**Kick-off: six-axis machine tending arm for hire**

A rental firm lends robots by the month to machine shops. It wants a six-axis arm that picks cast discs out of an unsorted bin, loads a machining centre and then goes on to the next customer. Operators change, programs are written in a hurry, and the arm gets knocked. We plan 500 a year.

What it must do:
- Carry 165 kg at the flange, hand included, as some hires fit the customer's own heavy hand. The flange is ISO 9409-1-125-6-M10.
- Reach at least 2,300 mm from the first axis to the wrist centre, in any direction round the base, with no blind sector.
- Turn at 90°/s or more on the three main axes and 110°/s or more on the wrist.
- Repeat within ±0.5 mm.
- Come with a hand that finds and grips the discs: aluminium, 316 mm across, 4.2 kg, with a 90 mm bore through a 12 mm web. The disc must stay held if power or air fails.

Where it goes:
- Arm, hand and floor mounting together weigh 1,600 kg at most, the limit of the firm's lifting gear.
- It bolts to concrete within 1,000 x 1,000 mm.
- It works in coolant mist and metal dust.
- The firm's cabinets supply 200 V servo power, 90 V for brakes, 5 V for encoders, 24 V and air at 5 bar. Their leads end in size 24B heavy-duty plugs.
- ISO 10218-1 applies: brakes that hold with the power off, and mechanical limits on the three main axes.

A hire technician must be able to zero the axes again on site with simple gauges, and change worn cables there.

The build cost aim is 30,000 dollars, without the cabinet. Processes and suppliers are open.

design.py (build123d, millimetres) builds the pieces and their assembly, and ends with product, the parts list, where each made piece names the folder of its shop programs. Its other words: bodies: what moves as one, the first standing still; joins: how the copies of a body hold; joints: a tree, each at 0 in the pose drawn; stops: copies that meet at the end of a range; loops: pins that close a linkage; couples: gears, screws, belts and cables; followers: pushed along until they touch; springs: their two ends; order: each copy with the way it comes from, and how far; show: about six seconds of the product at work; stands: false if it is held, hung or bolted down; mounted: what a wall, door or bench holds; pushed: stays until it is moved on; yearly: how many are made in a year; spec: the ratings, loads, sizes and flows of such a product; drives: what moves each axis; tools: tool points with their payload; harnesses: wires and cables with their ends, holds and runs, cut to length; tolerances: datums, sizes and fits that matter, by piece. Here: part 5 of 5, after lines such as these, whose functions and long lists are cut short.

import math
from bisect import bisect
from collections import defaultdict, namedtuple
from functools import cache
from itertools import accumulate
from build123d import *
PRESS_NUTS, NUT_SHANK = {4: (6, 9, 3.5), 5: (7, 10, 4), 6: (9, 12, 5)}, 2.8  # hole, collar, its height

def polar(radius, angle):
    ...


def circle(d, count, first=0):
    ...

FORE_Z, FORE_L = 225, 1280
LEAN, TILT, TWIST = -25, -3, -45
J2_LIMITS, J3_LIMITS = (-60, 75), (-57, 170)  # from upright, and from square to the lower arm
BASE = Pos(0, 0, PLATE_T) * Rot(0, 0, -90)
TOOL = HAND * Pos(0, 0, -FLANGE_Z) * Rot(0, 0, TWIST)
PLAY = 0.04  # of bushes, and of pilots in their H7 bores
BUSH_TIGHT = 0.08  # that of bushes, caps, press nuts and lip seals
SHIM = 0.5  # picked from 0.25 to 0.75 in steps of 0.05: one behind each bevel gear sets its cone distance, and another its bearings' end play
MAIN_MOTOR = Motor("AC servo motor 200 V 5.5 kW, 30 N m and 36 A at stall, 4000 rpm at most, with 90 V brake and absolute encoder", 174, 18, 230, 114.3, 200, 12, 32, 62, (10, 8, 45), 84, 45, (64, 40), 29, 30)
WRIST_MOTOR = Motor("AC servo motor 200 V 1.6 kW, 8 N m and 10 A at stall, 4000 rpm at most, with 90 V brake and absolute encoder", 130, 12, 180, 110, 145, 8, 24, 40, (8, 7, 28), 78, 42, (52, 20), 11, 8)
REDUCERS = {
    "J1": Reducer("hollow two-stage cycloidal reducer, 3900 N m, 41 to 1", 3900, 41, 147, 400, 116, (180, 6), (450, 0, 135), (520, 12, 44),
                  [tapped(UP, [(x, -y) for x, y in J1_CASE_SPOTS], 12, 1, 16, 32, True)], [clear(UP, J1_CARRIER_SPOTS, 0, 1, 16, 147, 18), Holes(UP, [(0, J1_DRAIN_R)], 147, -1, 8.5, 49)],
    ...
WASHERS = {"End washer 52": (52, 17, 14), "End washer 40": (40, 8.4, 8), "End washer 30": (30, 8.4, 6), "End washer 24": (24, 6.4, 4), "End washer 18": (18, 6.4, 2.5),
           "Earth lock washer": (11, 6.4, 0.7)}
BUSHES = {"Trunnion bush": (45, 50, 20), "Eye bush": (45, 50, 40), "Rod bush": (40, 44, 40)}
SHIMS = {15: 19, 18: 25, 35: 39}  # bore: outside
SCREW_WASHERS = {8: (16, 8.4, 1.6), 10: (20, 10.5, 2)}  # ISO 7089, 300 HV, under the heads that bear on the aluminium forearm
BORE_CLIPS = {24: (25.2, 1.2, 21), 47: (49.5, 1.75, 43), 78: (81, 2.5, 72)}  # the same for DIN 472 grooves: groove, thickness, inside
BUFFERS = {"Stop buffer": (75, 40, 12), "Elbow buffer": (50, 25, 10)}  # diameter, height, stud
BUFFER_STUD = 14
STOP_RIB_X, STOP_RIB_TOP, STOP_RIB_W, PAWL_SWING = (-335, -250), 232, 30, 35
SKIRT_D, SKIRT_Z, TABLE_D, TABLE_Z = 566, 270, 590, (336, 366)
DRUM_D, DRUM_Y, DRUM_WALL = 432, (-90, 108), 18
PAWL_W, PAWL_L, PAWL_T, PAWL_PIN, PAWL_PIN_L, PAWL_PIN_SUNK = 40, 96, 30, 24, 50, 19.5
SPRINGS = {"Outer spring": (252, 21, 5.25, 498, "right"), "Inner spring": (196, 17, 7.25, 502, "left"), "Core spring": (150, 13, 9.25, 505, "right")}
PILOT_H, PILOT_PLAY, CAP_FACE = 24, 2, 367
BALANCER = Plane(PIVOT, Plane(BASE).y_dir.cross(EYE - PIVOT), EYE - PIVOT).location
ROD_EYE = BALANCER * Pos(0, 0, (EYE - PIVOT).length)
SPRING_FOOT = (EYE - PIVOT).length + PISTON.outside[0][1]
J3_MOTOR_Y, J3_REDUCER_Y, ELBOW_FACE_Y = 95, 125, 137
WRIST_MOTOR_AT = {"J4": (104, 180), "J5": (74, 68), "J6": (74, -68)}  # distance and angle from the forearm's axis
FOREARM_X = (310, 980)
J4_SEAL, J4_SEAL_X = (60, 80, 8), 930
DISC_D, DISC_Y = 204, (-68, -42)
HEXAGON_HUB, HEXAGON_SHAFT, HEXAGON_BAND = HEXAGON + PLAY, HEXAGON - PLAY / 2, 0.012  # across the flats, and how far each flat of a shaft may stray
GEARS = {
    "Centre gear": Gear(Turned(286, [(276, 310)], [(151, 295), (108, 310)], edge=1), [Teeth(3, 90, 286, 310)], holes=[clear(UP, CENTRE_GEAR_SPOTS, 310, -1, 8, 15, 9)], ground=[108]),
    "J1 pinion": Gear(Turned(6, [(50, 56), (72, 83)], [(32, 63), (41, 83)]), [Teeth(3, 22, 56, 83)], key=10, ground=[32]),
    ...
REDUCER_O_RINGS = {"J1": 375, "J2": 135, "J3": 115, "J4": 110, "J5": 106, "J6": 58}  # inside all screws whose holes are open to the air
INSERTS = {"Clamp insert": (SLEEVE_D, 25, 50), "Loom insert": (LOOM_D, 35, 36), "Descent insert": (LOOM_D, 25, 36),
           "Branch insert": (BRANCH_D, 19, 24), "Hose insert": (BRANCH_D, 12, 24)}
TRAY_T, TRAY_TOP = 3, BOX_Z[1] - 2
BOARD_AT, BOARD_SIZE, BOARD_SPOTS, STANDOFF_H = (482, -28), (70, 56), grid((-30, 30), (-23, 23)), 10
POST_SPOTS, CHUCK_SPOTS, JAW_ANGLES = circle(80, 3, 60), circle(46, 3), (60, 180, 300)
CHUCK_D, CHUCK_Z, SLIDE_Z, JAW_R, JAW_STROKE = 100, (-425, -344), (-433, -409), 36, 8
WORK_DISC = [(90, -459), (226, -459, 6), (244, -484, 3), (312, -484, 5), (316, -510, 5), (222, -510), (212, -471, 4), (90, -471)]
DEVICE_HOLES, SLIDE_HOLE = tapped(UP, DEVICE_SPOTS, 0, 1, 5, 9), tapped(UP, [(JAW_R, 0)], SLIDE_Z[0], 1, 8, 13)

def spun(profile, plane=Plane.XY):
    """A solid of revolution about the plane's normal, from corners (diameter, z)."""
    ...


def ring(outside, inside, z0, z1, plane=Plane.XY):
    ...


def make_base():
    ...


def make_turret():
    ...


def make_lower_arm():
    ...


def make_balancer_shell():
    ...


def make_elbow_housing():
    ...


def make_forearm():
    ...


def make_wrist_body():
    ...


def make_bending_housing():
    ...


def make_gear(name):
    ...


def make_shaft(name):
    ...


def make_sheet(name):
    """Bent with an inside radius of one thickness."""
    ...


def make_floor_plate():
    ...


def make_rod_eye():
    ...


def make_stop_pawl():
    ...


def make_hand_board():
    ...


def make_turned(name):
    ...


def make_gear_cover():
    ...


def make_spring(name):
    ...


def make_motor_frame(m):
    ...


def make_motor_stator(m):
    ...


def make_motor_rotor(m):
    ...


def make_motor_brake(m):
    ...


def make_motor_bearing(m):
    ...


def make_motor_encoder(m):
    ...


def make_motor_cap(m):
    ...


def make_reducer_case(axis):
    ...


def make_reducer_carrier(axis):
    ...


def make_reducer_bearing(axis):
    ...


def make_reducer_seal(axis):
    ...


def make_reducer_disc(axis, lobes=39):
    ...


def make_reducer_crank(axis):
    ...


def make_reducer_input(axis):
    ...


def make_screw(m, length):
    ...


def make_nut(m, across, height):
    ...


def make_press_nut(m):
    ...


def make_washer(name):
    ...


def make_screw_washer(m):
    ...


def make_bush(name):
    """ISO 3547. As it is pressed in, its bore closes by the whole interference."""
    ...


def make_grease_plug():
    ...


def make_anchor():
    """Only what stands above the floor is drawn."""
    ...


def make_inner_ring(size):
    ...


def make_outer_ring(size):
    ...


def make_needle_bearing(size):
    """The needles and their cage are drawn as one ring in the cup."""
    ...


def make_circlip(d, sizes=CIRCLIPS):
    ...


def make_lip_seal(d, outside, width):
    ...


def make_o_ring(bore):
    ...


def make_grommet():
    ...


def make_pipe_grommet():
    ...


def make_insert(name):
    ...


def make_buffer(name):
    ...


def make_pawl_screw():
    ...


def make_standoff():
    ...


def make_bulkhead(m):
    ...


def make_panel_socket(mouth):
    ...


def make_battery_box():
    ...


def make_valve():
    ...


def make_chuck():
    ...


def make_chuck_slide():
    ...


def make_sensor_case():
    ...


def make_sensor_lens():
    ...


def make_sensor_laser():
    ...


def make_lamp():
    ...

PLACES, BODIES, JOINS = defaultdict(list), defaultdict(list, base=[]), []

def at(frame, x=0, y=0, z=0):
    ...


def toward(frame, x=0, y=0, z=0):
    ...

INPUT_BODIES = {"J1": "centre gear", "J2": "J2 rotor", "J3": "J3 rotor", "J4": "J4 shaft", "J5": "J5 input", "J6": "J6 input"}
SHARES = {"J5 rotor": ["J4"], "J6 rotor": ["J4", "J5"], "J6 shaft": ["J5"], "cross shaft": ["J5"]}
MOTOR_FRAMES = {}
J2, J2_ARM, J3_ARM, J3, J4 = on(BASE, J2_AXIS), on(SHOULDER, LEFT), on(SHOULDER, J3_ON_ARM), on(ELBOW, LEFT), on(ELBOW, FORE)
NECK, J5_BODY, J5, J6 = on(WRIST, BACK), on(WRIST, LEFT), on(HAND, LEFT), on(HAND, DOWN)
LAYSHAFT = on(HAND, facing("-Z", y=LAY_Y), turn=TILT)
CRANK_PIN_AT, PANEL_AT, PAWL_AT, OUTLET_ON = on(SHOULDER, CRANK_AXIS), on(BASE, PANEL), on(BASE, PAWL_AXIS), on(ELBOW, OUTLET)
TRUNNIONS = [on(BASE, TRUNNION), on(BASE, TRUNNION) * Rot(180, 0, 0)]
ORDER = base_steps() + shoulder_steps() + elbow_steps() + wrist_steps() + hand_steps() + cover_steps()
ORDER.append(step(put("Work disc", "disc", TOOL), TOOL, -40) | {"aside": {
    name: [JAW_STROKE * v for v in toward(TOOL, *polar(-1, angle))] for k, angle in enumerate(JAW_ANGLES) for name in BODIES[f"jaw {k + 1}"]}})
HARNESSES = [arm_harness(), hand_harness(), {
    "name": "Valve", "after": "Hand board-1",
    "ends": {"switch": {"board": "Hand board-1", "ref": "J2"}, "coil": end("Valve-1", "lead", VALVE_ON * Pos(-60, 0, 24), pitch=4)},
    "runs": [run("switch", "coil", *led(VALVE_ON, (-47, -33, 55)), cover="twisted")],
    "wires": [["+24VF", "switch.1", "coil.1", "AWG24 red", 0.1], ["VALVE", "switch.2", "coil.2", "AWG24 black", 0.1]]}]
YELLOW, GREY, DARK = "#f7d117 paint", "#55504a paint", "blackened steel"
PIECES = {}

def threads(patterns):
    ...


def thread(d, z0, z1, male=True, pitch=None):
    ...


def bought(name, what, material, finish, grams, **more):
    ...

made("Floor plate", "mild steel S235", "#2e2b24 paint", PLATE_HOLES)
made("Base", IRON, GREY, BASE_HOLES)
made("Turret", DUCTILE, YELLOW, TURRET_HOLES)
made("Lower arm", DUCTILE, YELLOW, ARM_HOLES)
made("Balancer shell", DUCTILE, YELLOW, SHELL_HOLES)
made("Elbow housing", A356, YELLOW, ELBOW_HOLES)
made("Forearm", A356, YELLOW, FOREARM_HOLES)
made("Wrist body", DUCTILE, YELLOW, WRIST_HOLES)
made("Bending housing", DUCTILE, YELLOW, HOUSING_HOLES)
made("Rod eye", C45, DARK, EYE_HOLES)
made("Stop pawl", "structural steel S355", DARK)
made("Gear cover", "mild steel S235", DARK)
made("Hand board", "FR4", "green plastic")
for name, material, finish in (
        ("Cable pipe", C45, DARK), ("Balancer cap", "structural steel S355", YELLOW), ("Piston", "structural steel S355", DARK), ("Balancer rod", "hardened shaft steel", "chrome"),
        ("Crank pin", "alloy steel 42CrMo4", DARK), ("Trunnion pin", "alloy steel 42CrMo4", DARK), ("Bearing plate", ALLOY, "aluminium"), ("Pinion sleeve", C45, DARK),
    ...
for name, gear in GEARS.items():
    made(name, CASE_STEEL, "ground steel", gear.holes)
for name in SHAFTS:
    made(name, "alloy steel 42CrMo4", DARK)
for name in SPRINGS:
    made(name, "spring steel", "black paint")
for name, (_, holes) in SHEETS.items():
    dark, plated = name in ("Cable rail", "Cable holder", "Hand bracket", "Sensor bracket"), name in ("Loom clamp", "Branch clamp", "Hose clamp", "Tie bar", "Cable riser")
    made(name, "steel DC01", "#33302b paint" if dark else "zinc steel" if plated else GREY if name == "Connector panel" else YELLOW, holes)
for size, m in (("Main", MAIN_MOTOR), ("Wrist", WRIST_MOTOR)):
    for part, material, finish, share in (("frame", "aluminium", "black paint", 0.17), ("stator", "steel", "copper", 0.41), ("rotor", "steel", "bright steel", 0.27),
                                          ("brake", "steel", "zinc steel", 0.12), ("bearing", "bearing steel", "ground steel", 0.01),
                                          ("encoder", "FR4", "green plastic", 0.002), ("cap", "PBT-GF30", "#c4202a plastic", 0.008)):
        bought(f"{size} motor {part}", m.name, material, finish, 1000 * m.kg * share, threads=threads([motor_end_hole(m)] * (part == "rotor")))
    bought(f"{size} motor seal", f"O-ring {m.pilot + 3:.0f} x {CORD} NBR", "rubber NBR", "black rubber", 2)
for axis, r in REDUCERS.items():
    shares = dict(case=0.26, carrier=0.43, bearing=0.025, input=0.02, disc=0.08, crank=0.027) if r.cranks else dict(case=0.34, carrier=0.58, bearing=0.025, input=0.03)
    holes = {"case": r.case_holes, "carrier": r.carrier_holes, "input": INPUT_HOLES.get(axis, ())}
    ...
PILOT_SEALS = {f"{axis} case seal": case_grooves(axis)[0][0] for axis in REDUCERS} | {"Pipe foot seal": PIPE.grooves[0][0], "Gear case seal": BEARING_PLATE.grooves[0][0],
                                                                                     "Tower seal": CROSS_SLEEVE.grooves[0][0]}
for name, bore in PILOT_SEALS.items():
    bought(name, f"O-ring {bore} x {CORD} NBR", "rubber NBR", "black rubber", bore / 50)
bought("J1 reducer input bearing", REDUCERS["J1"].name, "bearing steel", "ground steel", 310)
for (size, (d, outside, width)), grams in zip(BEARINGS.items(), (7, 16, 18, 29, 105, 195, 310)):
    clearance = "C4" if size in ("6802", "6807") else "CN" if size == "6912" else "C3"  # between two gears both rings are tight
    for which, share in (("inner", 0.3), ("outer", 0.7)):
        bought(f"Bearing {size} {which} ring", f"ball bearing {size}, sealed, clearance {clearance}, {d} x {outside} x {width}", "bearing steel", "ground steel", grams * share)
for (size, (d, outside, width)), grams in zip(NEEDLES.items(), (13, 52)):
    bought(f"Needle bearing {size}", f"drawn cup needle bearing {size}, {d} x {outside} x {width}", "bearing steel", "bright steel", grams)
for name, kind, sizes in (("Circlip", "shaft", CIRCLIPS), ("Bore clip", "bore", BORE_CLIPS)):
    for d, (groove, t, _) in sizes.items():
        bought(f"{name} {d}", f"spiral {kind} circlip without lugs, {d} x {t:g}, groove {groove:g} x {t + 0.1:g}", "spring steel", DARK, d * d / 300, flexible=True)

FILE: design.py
for name, (outside, d, t) in WASHERS.items():
    bought(name, f"{'thick washer, hardened to 45 HRC,' if name.startswith('End') else 'serrated lock washer DIN 6798,'} {d} x {outside} x {t}", "steel",
           DARK if name.startswith("End") else "zinc steel", outside * outside * t / 175)
for d, outside in SHIMS.items():
    bought(f"Shim {d}", f"precision shim ring {d} x {outside} x {SHIM}", "steel", "bright steel", (outside * outside - d * d) * SHIM / 160)
for name, (d, outside, length) in BUSHES.items():
    bought(name, f"wrapped composite bush {d} x {outside} x {length}", "bronze", "bronze", 2.7 * length)
for m, (_, _, height) in PRESS_NUTS.items():
    bought(f"Press nut M{m}", f"knurled press nut M{m} for sheet from 3 mm", "steel", "zinc steel", m / 2, threads=[thread(m, NUT_SHANK, -height, False)])
for m in (12, 16):
    bought(f"Lock nut M{m}", f"panel nut M{m}x1", "brass", "nickel", m / 2, threads=[thread(m, 0, 5, False, 1)])
PIECES.update({name: {"bought": "ISO4762 " + name.split()[1], "finish": DARK} for name in PLACES if name.startswith("Screw")})
PIECES.update({f"Washer M{m}": {"bought": f"ISO7089 M{m}", "finish": DARK} for m in SCREW_WASHERS})
PIECES.update({"Dowel 6x14": {"bought": "ISO2338 6x14"}, "Dowel 10x24": {"bought": "ISO2338 10x24"}, "Rod stud": {"bought": "ROD M20x70"}})
bought("Anchor", "chemical anchor stud M20 with nut and washer", "steel", "zinc steel", 220, hosted=True)
bought("Pipe seal", "rotary shaft seal 80 x 100 x 10, type A, nbr", "rubber NBR", "black rubber", 50)
bought("Forearm seal", "rotary shaft seal 60 x 80 x 8, type A, nbr", "rubber NBR", "black rubber", 30)
bought("Grease plug", "sealing screw plug M10, hexagon socket", "steel", DARK, 4, threads=[thread(10, 0, -10)])
for name, (d, height, stud) in BUFFERS.items():
    bought(name, f"polyurethane rubber buffer {d} x {height}, 92 Shore A, with stud M{stud}", "rubber", "black rubber", d * d * height / 600, threads=[thread(stud, 0, -BUFFER_STUD)])
bought("Pawl screw", "shoulder screw ISO 7379, 24 x 50, M20, class 12.9", "steel", DARK, 360, threads=[thread(20, -PAWL_PIN_L, -PAWL_PIN_L - 27)])
bought("Grommet", "rubber grommet for hole 25, panel 3", "rubber NBR", "black rubber", 3)
for name, (inside, bore, length) in INSERTS.items():
    bought(name, f"split rubber insert for cable clamps, {inside + 1} x {length}, bore {bore}", "rubber NBR", "black rubber", (inside * inside - bore * bore) * length / 1100)
bought("Pipe grommet", "rubber end grommet for pipe 80 x 4", "rubber NBR", "black rubber", 15)
bought("Standoff", "hexagon standoff M3 x 10, male-female", "brass", "brass", 2, threads=[thread(3, 0, -TRAY_T), thread(3, STANDOFF_H, STANDOFF_H - 7, False)])
bought("Air bulkhead", "push-in bulkhead union for hose 6, M12x1", "brass", "nickel", 25, threads=[thread(12, 0, -18, pitch=1)])
for name, kind in (("Signal bulkhead", "4 pins, 30 V 4 A"), ("Camera bulkhead", "8 pins, screened, 30 V 2 A")):
    bought(name, f"M12 panel feed-through, socket to plug, A-coded, {kind}, IP67, M16x1", "brass", "nickel", 35, threads=[thread(16, 0, -18, pitch=1)])
bought("Power socket", "heavy-duty panel socket, size 24B, modular: 12 contacts of 40 A, 24 of 16 A and earth, 400 V", "aluminium", "aluminium", 420)
bought("Panel socket", "heavy-duty panel socket, size 24B, 46 contacts, 500 V 16 A", "aluminium", "aluminium", 320)
bought("Battery box", "battery box with lid and four alkaline AA cells, 6 V, with resettable fuse 0.5 A", "ABS", "black plastic", 130)
bought("Valve", "pneumatic solenoid valve 5/2, 24 V DC 2.5 W, with push-in fittings and silencers", "aluminium", "aluminium", 140)
for name, material, finish, grams in (("Chuck", "aluminium", "aluminium", 1900), ("Chuck slide", "steel", "ground steel", 80)):
    bought(name, "pneumatic gripper: cylinder with three wedge-driven jaws, size 100, stroke 10 a jaw, 1500 N at 5 bar, with a spring that keeps 400 N of inside grip",
           material, finish, grams, threads=threads([SLIDE_HOLE] * (name != "Chuck")))
for part, finish, grams in (("case", YELLOW, 320), ("lens", "aluminium", 110), ("laser", "aluminium", 90)):
    bought(f"Sensor {part}", "3D vision sensor with camera and laser, 24 V 6 W", "aluminium", finish, grams, threads=threads([DEVICE_HOLES] * (part == "case")))
bought("Lamp", "LED machine vision lamp 24 V 5 W", "aluminium", "#8a6f2a paint", 180, threads=threads([DEVICE_HOLES]))
bought("Work disc", "workpiece: cast disc, 316 across", "aluminium", "#e8e2da paint", 4200, prop=True)


def hinge(name, body, moves, frame, span=None, sense=1):
    return {"name": name, "type": "hinge", "on": body, "moves": moves, "at": at(frame), "axis": toward(frame, z=sense)} | ({"range": span} if span else {})


def carried(shaft, body, frame, sense=1):
    """A shaft's turn, as the sum of its own and of the shares that other axes give it."""
    chain = [body, *(f"{shaft} with {axis}" for axis in SHARES.get(shaft, ())), shaft]
    return [hinge(outer, inner, outer, frame, sense=sense) for inner, outer in zip(chain, chain[1:])]


def geared(follows, drive, ratio, wheel, pinion):
    return {"follows": follows, "drive": drive, "ratio": ratio, "between": [wheel + "-1", pinion + "-1"]}


def spur_ratio(wheel, pinion):
    return -GEARS[wheel].teeth[0].count / GEARS[pinion].teeth[0].count

def drive(axis, stages, speed, **more):
    """Rated at what the motor gives or the reducer bears, whichever is less."""
    _, m, unit = MOTOR_FRAMES[axis]
    torque = min(m.torque * abs(stages) * REDUCERS[axis].ratio * EFFICIENCY, REDUCERS[axis].torque)
    return {"joint": axis, "by": [unit[0], unit[-1]], "rated": round(torque), "peak": round(2.5 * torque), "speed": speed, "brake": True, **more}


EFFICIENCY = 0.85
J5_STAGES = 2 * (1 - 1 / REDUCERS["J5"].ratio)  # the bevel pair; the reducer's case is its output
ELBOW_ANGLE, BEND_ANGLE = LEAN - TILT, 90 - TILT
# The controller limits each axis. Just past its limits J1 meets the pawl's stop, and J2 and J3 their buffers.
JOINTS = [
    hinge("J1", "base", "turret", BASE * Pos(0, 0, SKIRT_Z), [-180, 180]),
    hinge("J2", "turret", "lower arm", J2 * Pos(0, 0, DRUM_Y[1]), [limit - LEAN for limit in J2_LIMITS]),
    hinge("J3", "lower arm", "forearm", J3 * Pos(0, 0, ELBOW_FACE_Y), [limit - ELBOW_ANGLE for limit in J3_LIMITS], -1),  # with J2: -132 to 230 against the horizon
    hinge("J4", "forearm", "wrist", J4 * Pos(0, 0, FOREARM_X[1] + 40), [-360, 360]),
    hinge("J5", "wrist", "bending housing", J5 * Pos(0, 0, DISC_Y[0]), [-125 - BEND_ANGLE, 125 - BEND_ANGLE]),
    hinge("J6", "bending housing", "hand", J6 * Pos(0, 0, 170), [-360 - TWIST, 360 - TWIST], -1),
    hinge("pawl", "turret", "pawl", PAWL_AT * Pos(0, 0, PAWL_T / 2), [-PAWL_SWING, PAWL_SWING]) | {"holds_by": "load"},
    hinge("trunnion", "turret", "balancer", TRUNNIONS[0], [-8, 28], -1),
    {"name": "stroke", "type": "slide", "on": "balancer", "moves": "rod", "at": at(BALANCER, z=CAP_FACE), "axis": toward(BALANCER, z=1), "range": [-36, 202]},
    hinge("centre gear", "turret", "centre gear", BASE * Pos(0, 0, 300)),
    *[joint for axis, (frame, *_) in MOTOR_FRAMES.items() for joint in carried(f"{axis} rotor", "turret" if axis in ("J1", "J2") else "forearm", frame, -1 if axis == "J1" else 1)],
    hinge("J4 shaft", "forearm", "J4 shaft", J4 * Pos(0, 0, 294)),
    hinge("J5 shaft", "wrist", "J5 shaft", J4 * Pos(0, 0, FORE_L - 60)),
    *carried("J6 shaft", "wrist", J4 * Pos(0, 0, FORE_L - 43)),
    hinge("J5 input", "bending housing", "J5 input", J5 * Pos(0, 0, DISC_Y[0])),
    *carried("cross shaft", "wrist", J5 * Pos(0, 0, 40)),
    hinge("layshaft", "bending housing", "layshaft", LAYSHAFT * Pos(0, 0, 75), sense=-1),
    hinge("J6 input", "bending housing", "J6 input", J6 * Pos(0, 0, 160), sense=-1),
    *[{"name": f"jaw {k + 1}", "type": "slide", "on": "hand", "moves": f"jaw {k + 1}", "at": at(TOOL, *polar(JAW_R, angle), SLIDE_Z[1]),
       "axis": toward(TOOL, *polar(-1, angle)), "range": [0, JAW_STROKE]} for k, angle in enumerate(JAW_ANGLES)],  # to the disc; empty, they run on by the reserve
    {"name": "release", "type": "slide", "on": "hand", "moves": "disc", "at": at(TOOL, z=WORK_DISC[0][1]), "axis": toward(TOOL, z=-1), "range": [0, 60], "comes_out": True,
     "holds_by": ["Jaw-1", "Work disc-1"], "after": {f"jaw {k}": JAW_STROKE for k in (1, 2, 3)}},
]
COUPLES = [
    *[geared(INPUT_BODIES[axis], axis, -r.ratio if axis in ("J1", "J5") else r.ratio, f"{axis} reducer input", f"{axis} reducer carrier") | {"unit": True} for axis, r in REDUCERS.items()],
    geared("J1 rotor", "centre gear", spur_ratio("Centre gear", "J1 pinion"), "J1 pinion", "Centre gear"),
    geared("J5 shaft", "J5 input", -J5_STAGES, "J5 bevel pinion", "J5 bevel wheel"),
    geared("layshaft", "J6 input", spur_ratio("J6 input gear", "Lay pinion"), "Lay pinion", "J6 input gear"),
    geared("cross shaft", "layshaft", -1, "Cross mitre", "Layshaft"),
    geared("J6 shaft", "cross shaft", 1, "J6 mitre pinion", "Cross shaft"),
    *[geared(f"{axis} rotor", f"{axis} shaft", spur_ratio(f"{axis} gear", f"{axis} pinion"), f"{axis} pinion", f"{axis} gear") for axis in WRIST_MOTOR_AT],
    geared("cross shaft with J5", "J5", 1, "Cross mitre", "Layshaft"),
    geared("J6 shaft with J5", "cross shaft with J5", 1, "J6 mitre pinion", "Cross shaft"),
    geared("J6 rotor with J5", "J6 shaft with J5", -1, "J6 pinion", "J6 gear"),
    *[geared(f"{axis} rotor with J4", "J4", -1, f"{axis} pinion", f"{axis} gear") for axis in ("J5", "J6")],
]


def gauged_flats(gear):
    """The hexagon's flats are finished in a light pass and gauged."""
    return {"features": [{"at": at(Pos(*spot), z=sum(gear.hexagon) / 2), "place": HEXAGON_BAND} for spot in circle(HEXAGON_SHAFT, 6, 30)]}


def copies(name, piece):
    return [place * piece for place in PLACES[name]]


if __name__ == "__main__":
    assembly = Compound(children=[
        *copies("Base", make_base()),  # Base
        *copies("Cable pipe", make_turned("Cable pipe")),  # Cable pipe
        *copies("Centre gear", make_gear("Centre gear")),  # Centre gear
        *copies("Turret", make_turret()),  # Turret
        *copies("Stop pawl", make_stop_pawl()),  # Stop pawl
        *copies("Balancer shell", make_balancer_shell()),  # Balancer shell
        *copies("Rod eye", make_rod_eye()),  # Rod eye
        *copies("Balancer rod", make_turned("Balancer rod")),  # Balancer rod
        *copies("Piston", make_turned("Piston")),  # Piston
        *copies("Outer spring", make_spring("Outer spring")),  # Outer spring
        *copies("Inner spring", make_spring("Inner spring")),  # Inner spring
        *copies("Core spring", make_spring("Core spring")),  # Core spring
        *copies("Balancer cap", make_turned("Balancer cap")),  # Balancer cap
        *copies("Guide tube", make_turned("Guide tube")),  # Guide tube
        *copies("Lower arm", make_lower_arm()),  # Lower arm
        *copies("Trunnion pin", make_turned("Trunnion pin")),  # Trunnion pin
        *copies("Crank pin", make_turned("Crank pin")),  # Crank pin
        *copies("J1 pinion", make_gear("J1 pinion")),  # J1 pinion
        *copies("Elbow housing", make_elbow_housing()),  # Elbow housing
        *copies("J6 gear", make_gear("J6 gear")),  # J6 gear
        *copies("J5 gear", make_gear("J5 gear")),  # J5 gear
        *copies("J4 gear", make_gear("J4 gear")),  # J4 gear
        *copies("Bearing plate", make_turned("Bearing plate")),  # Bearing plate
        *copies("J4 pinion", make_gear("J4 pinion")),  # J4 pinion
        *copies("J5 pinion", make_gear("J5 pinion")),  # J5 pinion
        *copies("J6 pinion", make_gear("J6 pinion")),  # J6 pinion
        *copies("Forearm", make_forearm()),  # Forearm
        *copies("J4 shaft", make_shaft("J4 shaft")),  # J4 shaft
        *copies("J5 shaft", make_shaft("J5 shaft")),  # J5 shaft
        *copies("J6 shaft", make_shaft("J6 shaft")),  # J6 shaft
        *copies("Bending housing", make_bending_housing()),  # Bending housing
        *copies("Layshaft", make_gear("Layshaft")),  # Layshaft
        *copies("Lay pinion", make_gear("Lay pinion")),  # Lay pinion
        *copies("Tower cap", make_turned("Tower cap")),  # Tower cap
        *copies("Cross sleeve", make_turned("Cross sleeve")),  # Cross sleeve
        *copies("Cross shaft", make_gear("Cross shaft")),  # Cross shaft
        *copies("Cross mitre", make_gear("Cross mitre")),  # Cross mitre
        *copies("J6 mitre pinion", make_gear("J6 mitre pinion")),  # J6 mitre pinion
        *copies("J5 bevel pinion", make_gear("J5 bevel pinion")),  # J5 bevel pinion
        *copies("Pinion spacer", make_turned("Pinion spacer")),  # Pinion spacer
        *copies("Gear spacer", make_turned("Gear spacer")),  # Gear spacer
        *copies("Lay spacer", make_turned("Lay spacer")),  # Lay spacer
        *copies("Cross spacer", make_turned("Cross spacer")),  # Cross spacer
        *copies("Pinion sleeve", make_turned("Pinion sleeve")),  # Pinion sleeve
        *copies("J5 bevel wheel", make_gear("J5 bevel wheel")),  # J5 bevel wheel
        *copies("J6 input gear", make_gear("J6 input gear")),  # J6 input gear
        *copies("Wrist body", make_wrist_body()),  # Wrist body
        *copies("J5 cover", make_turned("J5 cover")),  # J5 cover
        *copies("Gear cover", make_gear_cover()),  # Gear cover
        *copies("Tool flange", make_turned("Tool flange")),  # Tool flange
        *copies("Hand plate", make_turned("Hand plate")),  # Hand plate
        *copies("Hand post", make_turned("Hand post")),  # Hand post
        *copies("Sensor bracket", make_sheet("Sensor bracket")),  # Sensor bracket
        *copies("Hand bracket", make_sheet("Hand bracket")),  # Hand bracket
        *copies("Hand stem", make_turned("Hand stem")),  # Hand stem
        *copies("Chuck mount", make_turned("Chuck mount")),  # Chuck mount
        *copies("Jaw", make_turned("Jaw")),  # Jaw
        *copies("Connector panel", make_sheet("Connector panel")),  # Connector panel
        *copies("Outlet plate", make_sheet("Outlet plate")),  # Outlet plate
        *copies("Loom clamp", make_sheet("Loom clamp")),  # Loom clamp
        *copies("Cable riser", make_sheet("Cable riser")),  # Cable riser
        *copies("Branch clamp", make_sheet("Branch clamp")),  # Branch clamp
        *copies("Cable clamp", make_sheet("Cable clamp")),  # Cable clamp
        *copies("Tie bar", make_sheet("Tie bar")),  # Tie bar
        *copies("Cable cover", make_sheet("Cable cover")),  # Cable cover
        *copies("Elbow guard", make_sheet("Elbow guard")),  # Elbow guard
        *copies("Box tray", make_sheet("Box tray")),  # Box tray
        *copies("Cable rail", make_sheet("Cable rail")),  # Cable rail
        *copies("Cable holder", make_sheet("Cable holder")),  # Cable holder
        *copies("Hand board", make_hand_board()),  # Hand board
        *copies("Hose clamp", make_sheet("Hose clamp")),  # Hose clamp
        *copies("Box lid", make_sheet("Box lid")),  # Box lid
        *copies("Floor plate", make_floor_plate()),  # Floor plate
        *copies("Pipe foot seal", make_o_ring(PILOT_SEALS["Pipe foot seal"])),  # Pipe foot seal
        *copies("J1 reducer case", make_reducer_case("J1")),  # J1 reducer case
        *copies("J1 reducer carrier", make_reducer_carrier("J1")),  # J1 reducer carrier
        *copies("J1 reducer seal", make_reducer_seal("J1")),  # J1 reducer seal
        *copies("J1 reducer bearing", make_reducer_bearing("J1")),  # J1 reducer bearing
        *copies("J1 reducer input", make_reducer_input("J1")),  # J1 reducer input
        *copies("J1 reducer disc", make_reducer_disc("J1")),  # J1 reducer disc
        *copies("J1 reducer crank", make_reducer_crank("J1")),  # J1 reducer crank
        *copies("J1 reducer input bearing", ring(125, 100 + PLAY, 0, 13)),  # J1 reducer input bearing
        *copies("J1 face seal", make_o_ring(REDUCER_O_RINGS["J1"])),  # J1 face seal
        *copies("J1 case seal", make_o_ring(PILOT_SEALS["J1 case seal"])),  # J1 case seal
        *copies("Bearing 6820 inner ring", make_inner_ring("6820")),  # Bearing 6820 inner ring
        *copies("Bearing 6820 outer ring", make_outer_ring("6820")),  # Bearing 6820 outer ring
        *copies("Pipe seal", make_lip_seal(80, 100 + BUSH_TIGHT, 10)),  # Pipe seal
        *copies("Pipe grommet", make_pipe_grommet()),  # Pipe grommet
        *copies("Grease plug", make_grease_plug()),  # Grease plug
        *copies("Stop buffer", make_buffer("Stop buffer")),  # Stop buffer
        *copies("Pawl screw", make_pawl_screw()),  # Pawl screw
        *copies("Elbow buffer", make_buffer("Elbow buffer")),  # Elbow buffer
        *copies("Trunnion bush", make_bush("Trunnion bush")),  # Trunnion bush
        *copies("Eye bush", make_bush("Eye bush")),  # Eye bush
        *copies("Rod stud", ring(20, 0, -70, 0)),  # Rod stud
        *copies("Rod bush", make_bush("Rod bush")),  # Rod bush
        *copies("J2 reducer case", make_reducer_case("J2")),  # J2 reducer case
        *copies("J2 reducer carrier", make_reducer_carrier("J2")),  # J2 reducer carrier
        *copies("J2 reducer seal", make_reducer_seal("J2")),  # J2 reducer seal
        *copies("J2 reducer bearing", make_reducer_bearing("J2")),  # J2 reducer bearing
        *copies("J2 reducer disc", make_reducer_disc("J2")),  # J2 reducer disc
        *copies("J2 reducer crank", make_reducer_crank("J2")),  # J2 reducer crank
        *copies("J2 face seal", make_o_ring(REDUCER_O_RINGS["J2"])),  # J2 face seal
        *copies("J2 case seal", make_o_ring(PILOT_SEALS["J2 case seal"])),  # J2 case seal
        *copies("Main motor frame", make_motor_frame(MAIN_MOTOR)),  # Main motor frame
        *copies("Main motor stator", make_motor_stator(MAIN_MOTOR)),  # Main motor stator
        *copies("Main motor brake", make_motor_brake(MAIN_MOTOR)),  # Main motor brake
        *copies("Main motor encoder", make_motor_encoder(MAIN_MOTOR)),  # Main motor encoder
        *copies("Main motor cap", make_motor_cap(MAIN_MOTOR)),  # Main motor cap
        *copies("Main motor bearing", make_motor_bearing(MAIN_MOTOR)),  # Main motor bearing
        *copies("Main motor rotor", make_motor_rotor(MAIN_MOTOR)),  # Main motor rotor
        *copies("Main motor seal", make_o_ring(MAIN_MOTOR.pilot + 3)),  # Main motor seal
        *copies("J2 reducer input", make_reducer_input("J2")),  # J2 reducer input
        *copies("End washer 52", make_washer("End washer 52")),  # End washer 52
        *copies("End washer 40", make_washer("End washer 40")),  # End washer 40
        *copies("J3 reducer case", make_reducer_case("J3")),  # J3 reducer case
        *copies("J3 reducer carrier", make_reducer_carrier("J3")),  # J3 reducer carrier
        *copies("J3 reducer seal", make_reducer_seal("J3")),  # J3 reducer seal
        *copies("J3 reducer bearing", make_reducer_bearing("J3")),  # J3 reducer bearing
        *copies("J3 reducer disc", make_reducer_disc("J3")),  # J3 reducer disc
        *copies("J3 reducer crank", make_reducer_crank("J3")),  # J3 reducer crank
        *copies("J3 face seal", make_o_ring(REDUCER_O_RINGS["J3"])),  # J3 face seal
        *copies("J3 case seal", make_o_ring(PILOT_SEALS["J3 case seal"])),  # J3 case seal
        *copies("J3 reducer input", make_reducer_input("J3")),  # J3 reducer input
        *copies("Bearing 6802 inner ring", make_inner_ring("6802")),  # Bearing 6802 inner ring
        *copies("Bearing 6802 outer ring", make_outer_ring("6802")),  # Bearing 6802 outer ring
        *copies("Bearing 6807 inner ring", make_inner_ring("6807")),  # Bearing 6807 inner ring
        *copies("Bearing 6807 outer ring", make_outer_ring("6807")),  # Bearing 6807 outer ring
        *copies("Bearing 6812 inner ring", make_inner_ring("6812")),  # Bearing 6812 inner ring
        *copies("Bearing 6812 outer ring", make_outer_ring("6812")),  # Bearing 6812 outer ring
        *copies("Gear case seal", make_o_ring(PILOT_SEALS["Gear case seal"])),  # Gear case seal
        *copies("Wrist motor frame", make_motor_frame(WRIST_MOTOR)),  # Wrist motor frame
        *copies("Wrist motor stator", make_motor_stator(WRIST_MOTOR)),  # Wrist motor stator
        *copies("Wrist motor brake", make_motor_brake(WRIST_MOTOR)),  # Wrist motor brake
        *copies("Wrist motor encoder", make_motor_encoder(WRIST_MOTOR)),  # Wrist motor encoder
        *copies("Wrist motor cap", make_motor_cap(WRIST_MOTOR)),  # Wrist motor cap
        *copies("Wrist motor bearing", make_motor_bearing(WRIST_MOTOR)),  # Wrist motor bearing
        *copies("Wrist motor rotor", make_motor_rotor(WRIST_MOTOR)),  # Wrist motor rotor
        *copies("Wrist motor seal", make_o_ring(WRIST_MOTOR.pilot + 3)),  # Wrist motor seal
        *copies("End washer 30", make_washer("End washer 30")),  # End washer 30
        *copies("J4 reducer case", make_reducer_case("J4")),  # J4 reducer case
        *copies("J4 reducer carrier", make_reducer_carrier("J4")),  # J4 reducer carrier
        *copies("J4 reducer seal", make_reducer_seal("J4")),  # J4 reducer seal
        *copies("J4 reducer bearing", make_reducer_bearing("J4")),  # J4 reducer bearing
        *copies("J4 reducer input", make_reducer_input("J4")),  # J4 reducer input
        *copies("J4 face seal", make_o_ring(REDUCER_O_RINGS["J4"])),  # J4 face seal
        *copies("J4 case seal", make_o_ring(PILOT_SEALS["J4 case seal"])),  # J4 case seal
        *copies("Forearm seal", make_lip_seal(J4_SEAL[0], J4_SEAL[1] + BUSH_TIGHT, J4_SEAL[2])),  # Forearm seal
        *copies("Tower seal", make_o_ring(PILOT_SEALS["Tower seal"])),  # Tower seal
        *copies("Bearing 6912 inner ring", make_inner_ring("6912")),  # Bearing 6912 inner ring
        *copies("Bearing 6912 outer ring", make_outer_ring("6912")),  # Bearing 6912 outer ring
        *copies("Bearing F6902 inner ring", make_inner_ring("F6902")),  # Bearing F6902 inner ring
        *copies("Bearing F6902 outer ring", make_outer_ring("F6902")),  # Bearing F6902 outer ring
        *copies("Needle bearing HK1812", make_needle_bearing("HK1812")),  # Needle bearing HK1812
        *copies("Needle bearing HK4020", make_needle_bearing("HK4020")),  # Needle bearing HK4020
        *copies("Bearing 6902 inner ring", make_inner_ring("6902")),  # Bearing 6902 inner ring
        *copies("Bearing 6902 outer ring", make_outer_ring("6902")),  # Bearing 6902 outer ring
        *copies("End washer 18", make_washer("End washer 18")),  # End washer 18
        *copies("End washer 24", make_washer("End washer 24")),  # End washer 24
        *copies("Circlip 15", make_circlip(15)),  # Circlip 15
        *copies("Circlip 35", make_circlip(35)),  # Circlip 35
        *copies("Circlip 60", make_circlip(60)),  # Circlip 60
        *copies("Bore clip 24", make_circlip(24, BORE_CLIPS)),  # Bore clip 24
        *copies("Bore clip 47", make_circlip(47, BORE_CLIPS)),  # Bore clip 47
        *copies("Bore clip 78", make_circlip(78, BORE_CLIPS)),  # Bore clip 78
        *copies("Shim 15", ring(SHIMS[15], 15, 0, SHIM)),  # Shim 15
        *copies("Shim 18", ring(SHIMS[18], 18, 0, SHIM)),  # Shim 18
        *copies("Shim 35", ring(SHIMS[35], 35, 0, SHIM)),  # Shim 35
        *copies("J5 reducer case", make_reducer_case("J5")),  # J5 reducer case
        *copies("J5 reducer carrier", make_reducer_carrier("J5")),  # J5 reducer carrier
        *copies("J5 reducer seal", make_reducer_seal("J5")),  # J5 reducer seal
        *copies("J5 reducer bearing", make_reducer_bearing("J5")),  # J5 reducer bearing
        *copies("J5 reducer input", make_reducer_input("J5")),  # J5 reducer input
        *copies("J5 face seal", make_o_ring(REDUCER_O_RINGS["J5"])),  # J5 face seal
        *copies("J5 case seal", make_o_ring(PILOT_SEALS["J5 case seal"])),  # J5 case seal
        *copies("J6 reducer case", make_reducer_case("J6")),  # J6 reducer case
        *copies("J6 reducer carrier", make_reducer_carrier("J6")),  # J6 reducer carrier
        *copies("J6 reducer seal", make_reducer_seal("J6")),  # J6 reducer seal
        *copies("J6 reducer bearing", make_reducer_bearing("J6")),  # J6 reducer bearing
        *copies("J6 reducer input", make_reducer_input("J6")),  # J6 reducer input
        *copies("J6 face seal", make_o_ring(REDUCER_O_RINGS["J6"])),  # J6 face seal
        *copies("J6 case seal", make_o_ring(PILOT_SEALS["J6 case seal"])),  # J6 case seal
        *copies("Dowel 6x14", ring(6, 0, 0, 14)),  # Dowel 6x14
        *copies("Sensor case", make_sensor_case()),  # Sensor case
        *copies("Sensor lens", make_sensor_lens()),  # Sensor lens
        *copies("Sensor laser", make_sensor_laser()),  # Sensor laser
        *copies("Lamp", make_lamp()),  # Lamp
        *copies("Dowel 10x24", ring(10, 0, 0, 24)),  # Dowel 10x24
        *copies("Press nut M5", make_press_nut(5)),  # Press nut M5
        *copies("Chuck", make_chuck()),  # Chuck
        *copies("Chuck slide", make_chuck_slide()),  # Chuck slide
        *copies("Press nut M6", make_press_nut(6)),  # Press nut M6
        *copies("Press nut M4", make_press_nut(4)),  # Press nut M4
        *copies("Air bulkhead", make_bulkhead(12)),  # Air bulkhead
        *copies("Lock nut M12", make_nut(12, 17, 5)),  # Lock nut M12
        *copies("Power socket", make_panel_socket(16)),  # Power socket
        *copies("Panel socket", make_panel_socket(18)),  # Panel socket
        *copies("Battery box", make_battery_box()),  # Battery box
        *copies("Earth lock washer", make_washer("Earth lock washer")),  # Earth lock washer
        *copies("Signal bulkhead", make_bulkhead(16)),  # Signal bulkhead
        *copies("Camera bulkhead", make_bulkhead(16)),  # Camera bulkhead
        *copies("Lock nut M16", make_nut(16, 22, 5)),  # Lock nut M16
        *copies("Grommet", make_grommet()),  # Grommet
        *copies("Clamp insert", make_insert("Clamp insert")),  # Clamp insert
        *copies("Loom insert", make_insert("Loom insert")),  # Loom insert
        *copies("Descent insert", make_insert("Descent insert")),  # Descent insert
        *copies("Branch insert", make_insert("Branch insert")),  # Branch insert
        *copies("Hose insert", make_insert("Hose insert")),  # Hose insert
        *copies("Valve", make_valve()),  # Valve
        *copies("Standoff", make_standoff()),  # Standoff
        *copies("Anchor", make_anchor()),  # Anchor
        *copies("Work disc", spun(WORK_DISC)),  # Work disc
        *copies("Washer M8", make_screw_washer(8)),  # Washer M8
        *copies("Washer M10", make_screw_washer(10)),  # Washer M10
        *copies("Screw M3x6", make_screw(3, 6)),  # Screw M3x6
        *copies("Screw M3x22", make_screw(3, 22)),  # Screw M3x22
        *copies("Screw M4x8", make_screw(4, 8)),  # Screw M4x8
        *copies("Screw M4x10", make_screw(4, 10)),  # Screw M4x10
        *copies("Screw M5x8", make_screw(5, 8)),  # Screw M5x8
        *copies("Screw M5x10", make_screw(5, 10)),  # Screw M5x10
        *copies("Screw M5x12", make_screw(5, 12)),  # Screw M5x12
        *copies("Screw M6x8", make_screw(6, 8)),  # Screw M6x8
        *copies("Screw M6x10", make_screw(6, 10)),  # Screw M6x10
        *copies("Screw M6x12", make_screw(6, 12)),  # Screw M6x12
        *copies("Screw M6x14", make_screw(6, 14)),  # Screw M6x14
        *copies("Screw M6x16", make_screw(6, 16)),  # Screw M6x16
        *copies("Screw M6x60", make_screw(6, 60)),  # Screw M6x60
        *copies("Screw M8x16", make_screw(8, 16)),  # Screw M8x16
        *copies("Screw M8x20", make_screw(8, 20)),  # Screw M8x20
        *copies("Screw M8x25", make_screw(8, 25)),  # Screw M8x25
        *copies("Screw M8x30", make_screw(8, 30)),  # Screw M8x30
        *copies("Screw M8x40", make_screw(8, 40)),  # Screw M8x40
        *copies("Screw M8x45", make_screw(8, 45)),  # Screw M8x45
        *copies("Screw M8x65", make_screw(8, 65)),  # Screw M8x65
        *copies("Screw M8x80", make_screw(8, 80)),  # Screw M8x80
        *copies("Screw M10x25", make_screw(10, 25)),  # Screw M10x25
        *copies("Screw M10x30", make_screw(10, 30)),  # Screw M10x30
        *copies("Screw M10x35", make_screw(10, 35)),  # Screw M10x35
        *copies("Screw M10x45", make_screw(10, 45)),  # Screw M10x45
        *copies("Screw M12x35", make_screw(12, 35)),  # Screw M12x35
        *copies("Screw M16x50", make_screw(16, 50)),  # Screw M16x50
        *copies("Screw M16x75", make_screw(16, 75)),  # Screw M16x75
        *copies("Screw M16x120", make_screw(16, 120)),  # Screw M16x120
        *copies("Screw M16x160", make_screw(16, 160)),  # Screw M16x160
        *copies("Screw M20x50", make_screw(20, 50)),  # Screw M20x50
        *copies("Screw M20x65", make_screw(20, 65)),  # Screw M20x65
    ])

GRIP = [f"jaw {k}" for k in (1, 2, 3)]

product = {
    "name": "Six-axis machine tending robot arm",
    "yearly": 500,
    "pieces": PIECES,
    "bodies": dict(BODIES),
    "joins": JOINS,
    "joints": JOINTS,
    "stops": [{"joint": "pawl", "at": side * PAWL_SWING, "between": ["Stop pawl-1", "Turret-1"]} for side in (1, -1)],
    "followers": [{"joint": "pawl", "between": ["Stop pawl-1", "Base-1"], "pushed": True}],
    "loops": [{"between": ["rod", "lower arm"], "at": at(ROD_EYE), "axis": toward(J2, z=1)}],
    "couples": COUPLES,
    "springs": [{"copy": name + "-1", "from": ["rod", at(BALANCER, z=SPRING_FOOT)], "to": ["balancer", at(BALANCER, z=CAP_FACE)]} for name in SPRINGS],
    "drives": [drive("J1", spur_ratio("Centre gear", "J1 pinion"), 105), drive("J2", 1, 105), drive("J3", 1, 105), drive("J4", spur_ratio("J4 gear", "J4 pinion"), 130),
               drive("J5", J5_STAGES, 130, **{"with": "J4"}),
               drive("J6", spur_ratio("J6 input gear", "Lay pinion"), 210, **{"with": "J5"}),  # its motor turns with J4 as well
               *[{"joint": jaw, "by": ["Chuck-1", f"Chuck slide-{k + 1}"], "rated": 500, "peak": 500, "speed": 60} for k, jaw in enumerate(GRIP)]],
    "tools": [{"on": "Tool flange-1", "at": at(TOOL), "payload_kg": 165}],
    "tolerances": {name: gauged_flats(GEARS[name]) for name in ("Layshaft", "Cross shaft")},
    "harnesses": HARNESSES,
    "order": ORDER,
    "stands": False,
    "mounted": ["Floor plate-1", *(f"Anchor-{k}" for k in (1, 2, 3, 4))],
    "show": [{"move": {"J2": 38, "J3": 12, "J5": -26}, "seconds": 1.2},
             {"move": dict.fromkeys(GRIP, JAW_STROKE), "seconds": 0.3},
             {"move": {"release": 60}, "seconds": 0.4},
             {"move": {"release": 0}, "seconds": 0.4},
             {"move": dict.fromkeys(GRIP, 0), "seconds": 0.3},
             {"move": {"J2": 10, "J3": 10, "J5": 0}, "seconds": 0.8},
             {"move": {"J1": -80, "J2": 40, "J3": 25, "J4": 60, "J5": -135, "J6": 180}, "seconds": 1.6},
             {"move": {"J2": 58, "J3": 45, "J4": 0, "J5": -103}, "seconds": 0.9},
             {"move": dict.fromkeys(("J1", "J2", "J3", "J4", "J5", "J6"), 0), "seconds": 1.6}],
    "spec": {"grams": 1410000,  # 1250 kg of arm; plate and hand are estimated at 160 kg
             "volts": 200, "flows": [{"of": "air", "bar": 5, "in": at(PLACES["Air bulkhead"][0], z=17), "out": at(PLACES["Air bulkhead"][1], z=17), "bore": 4}]},
}
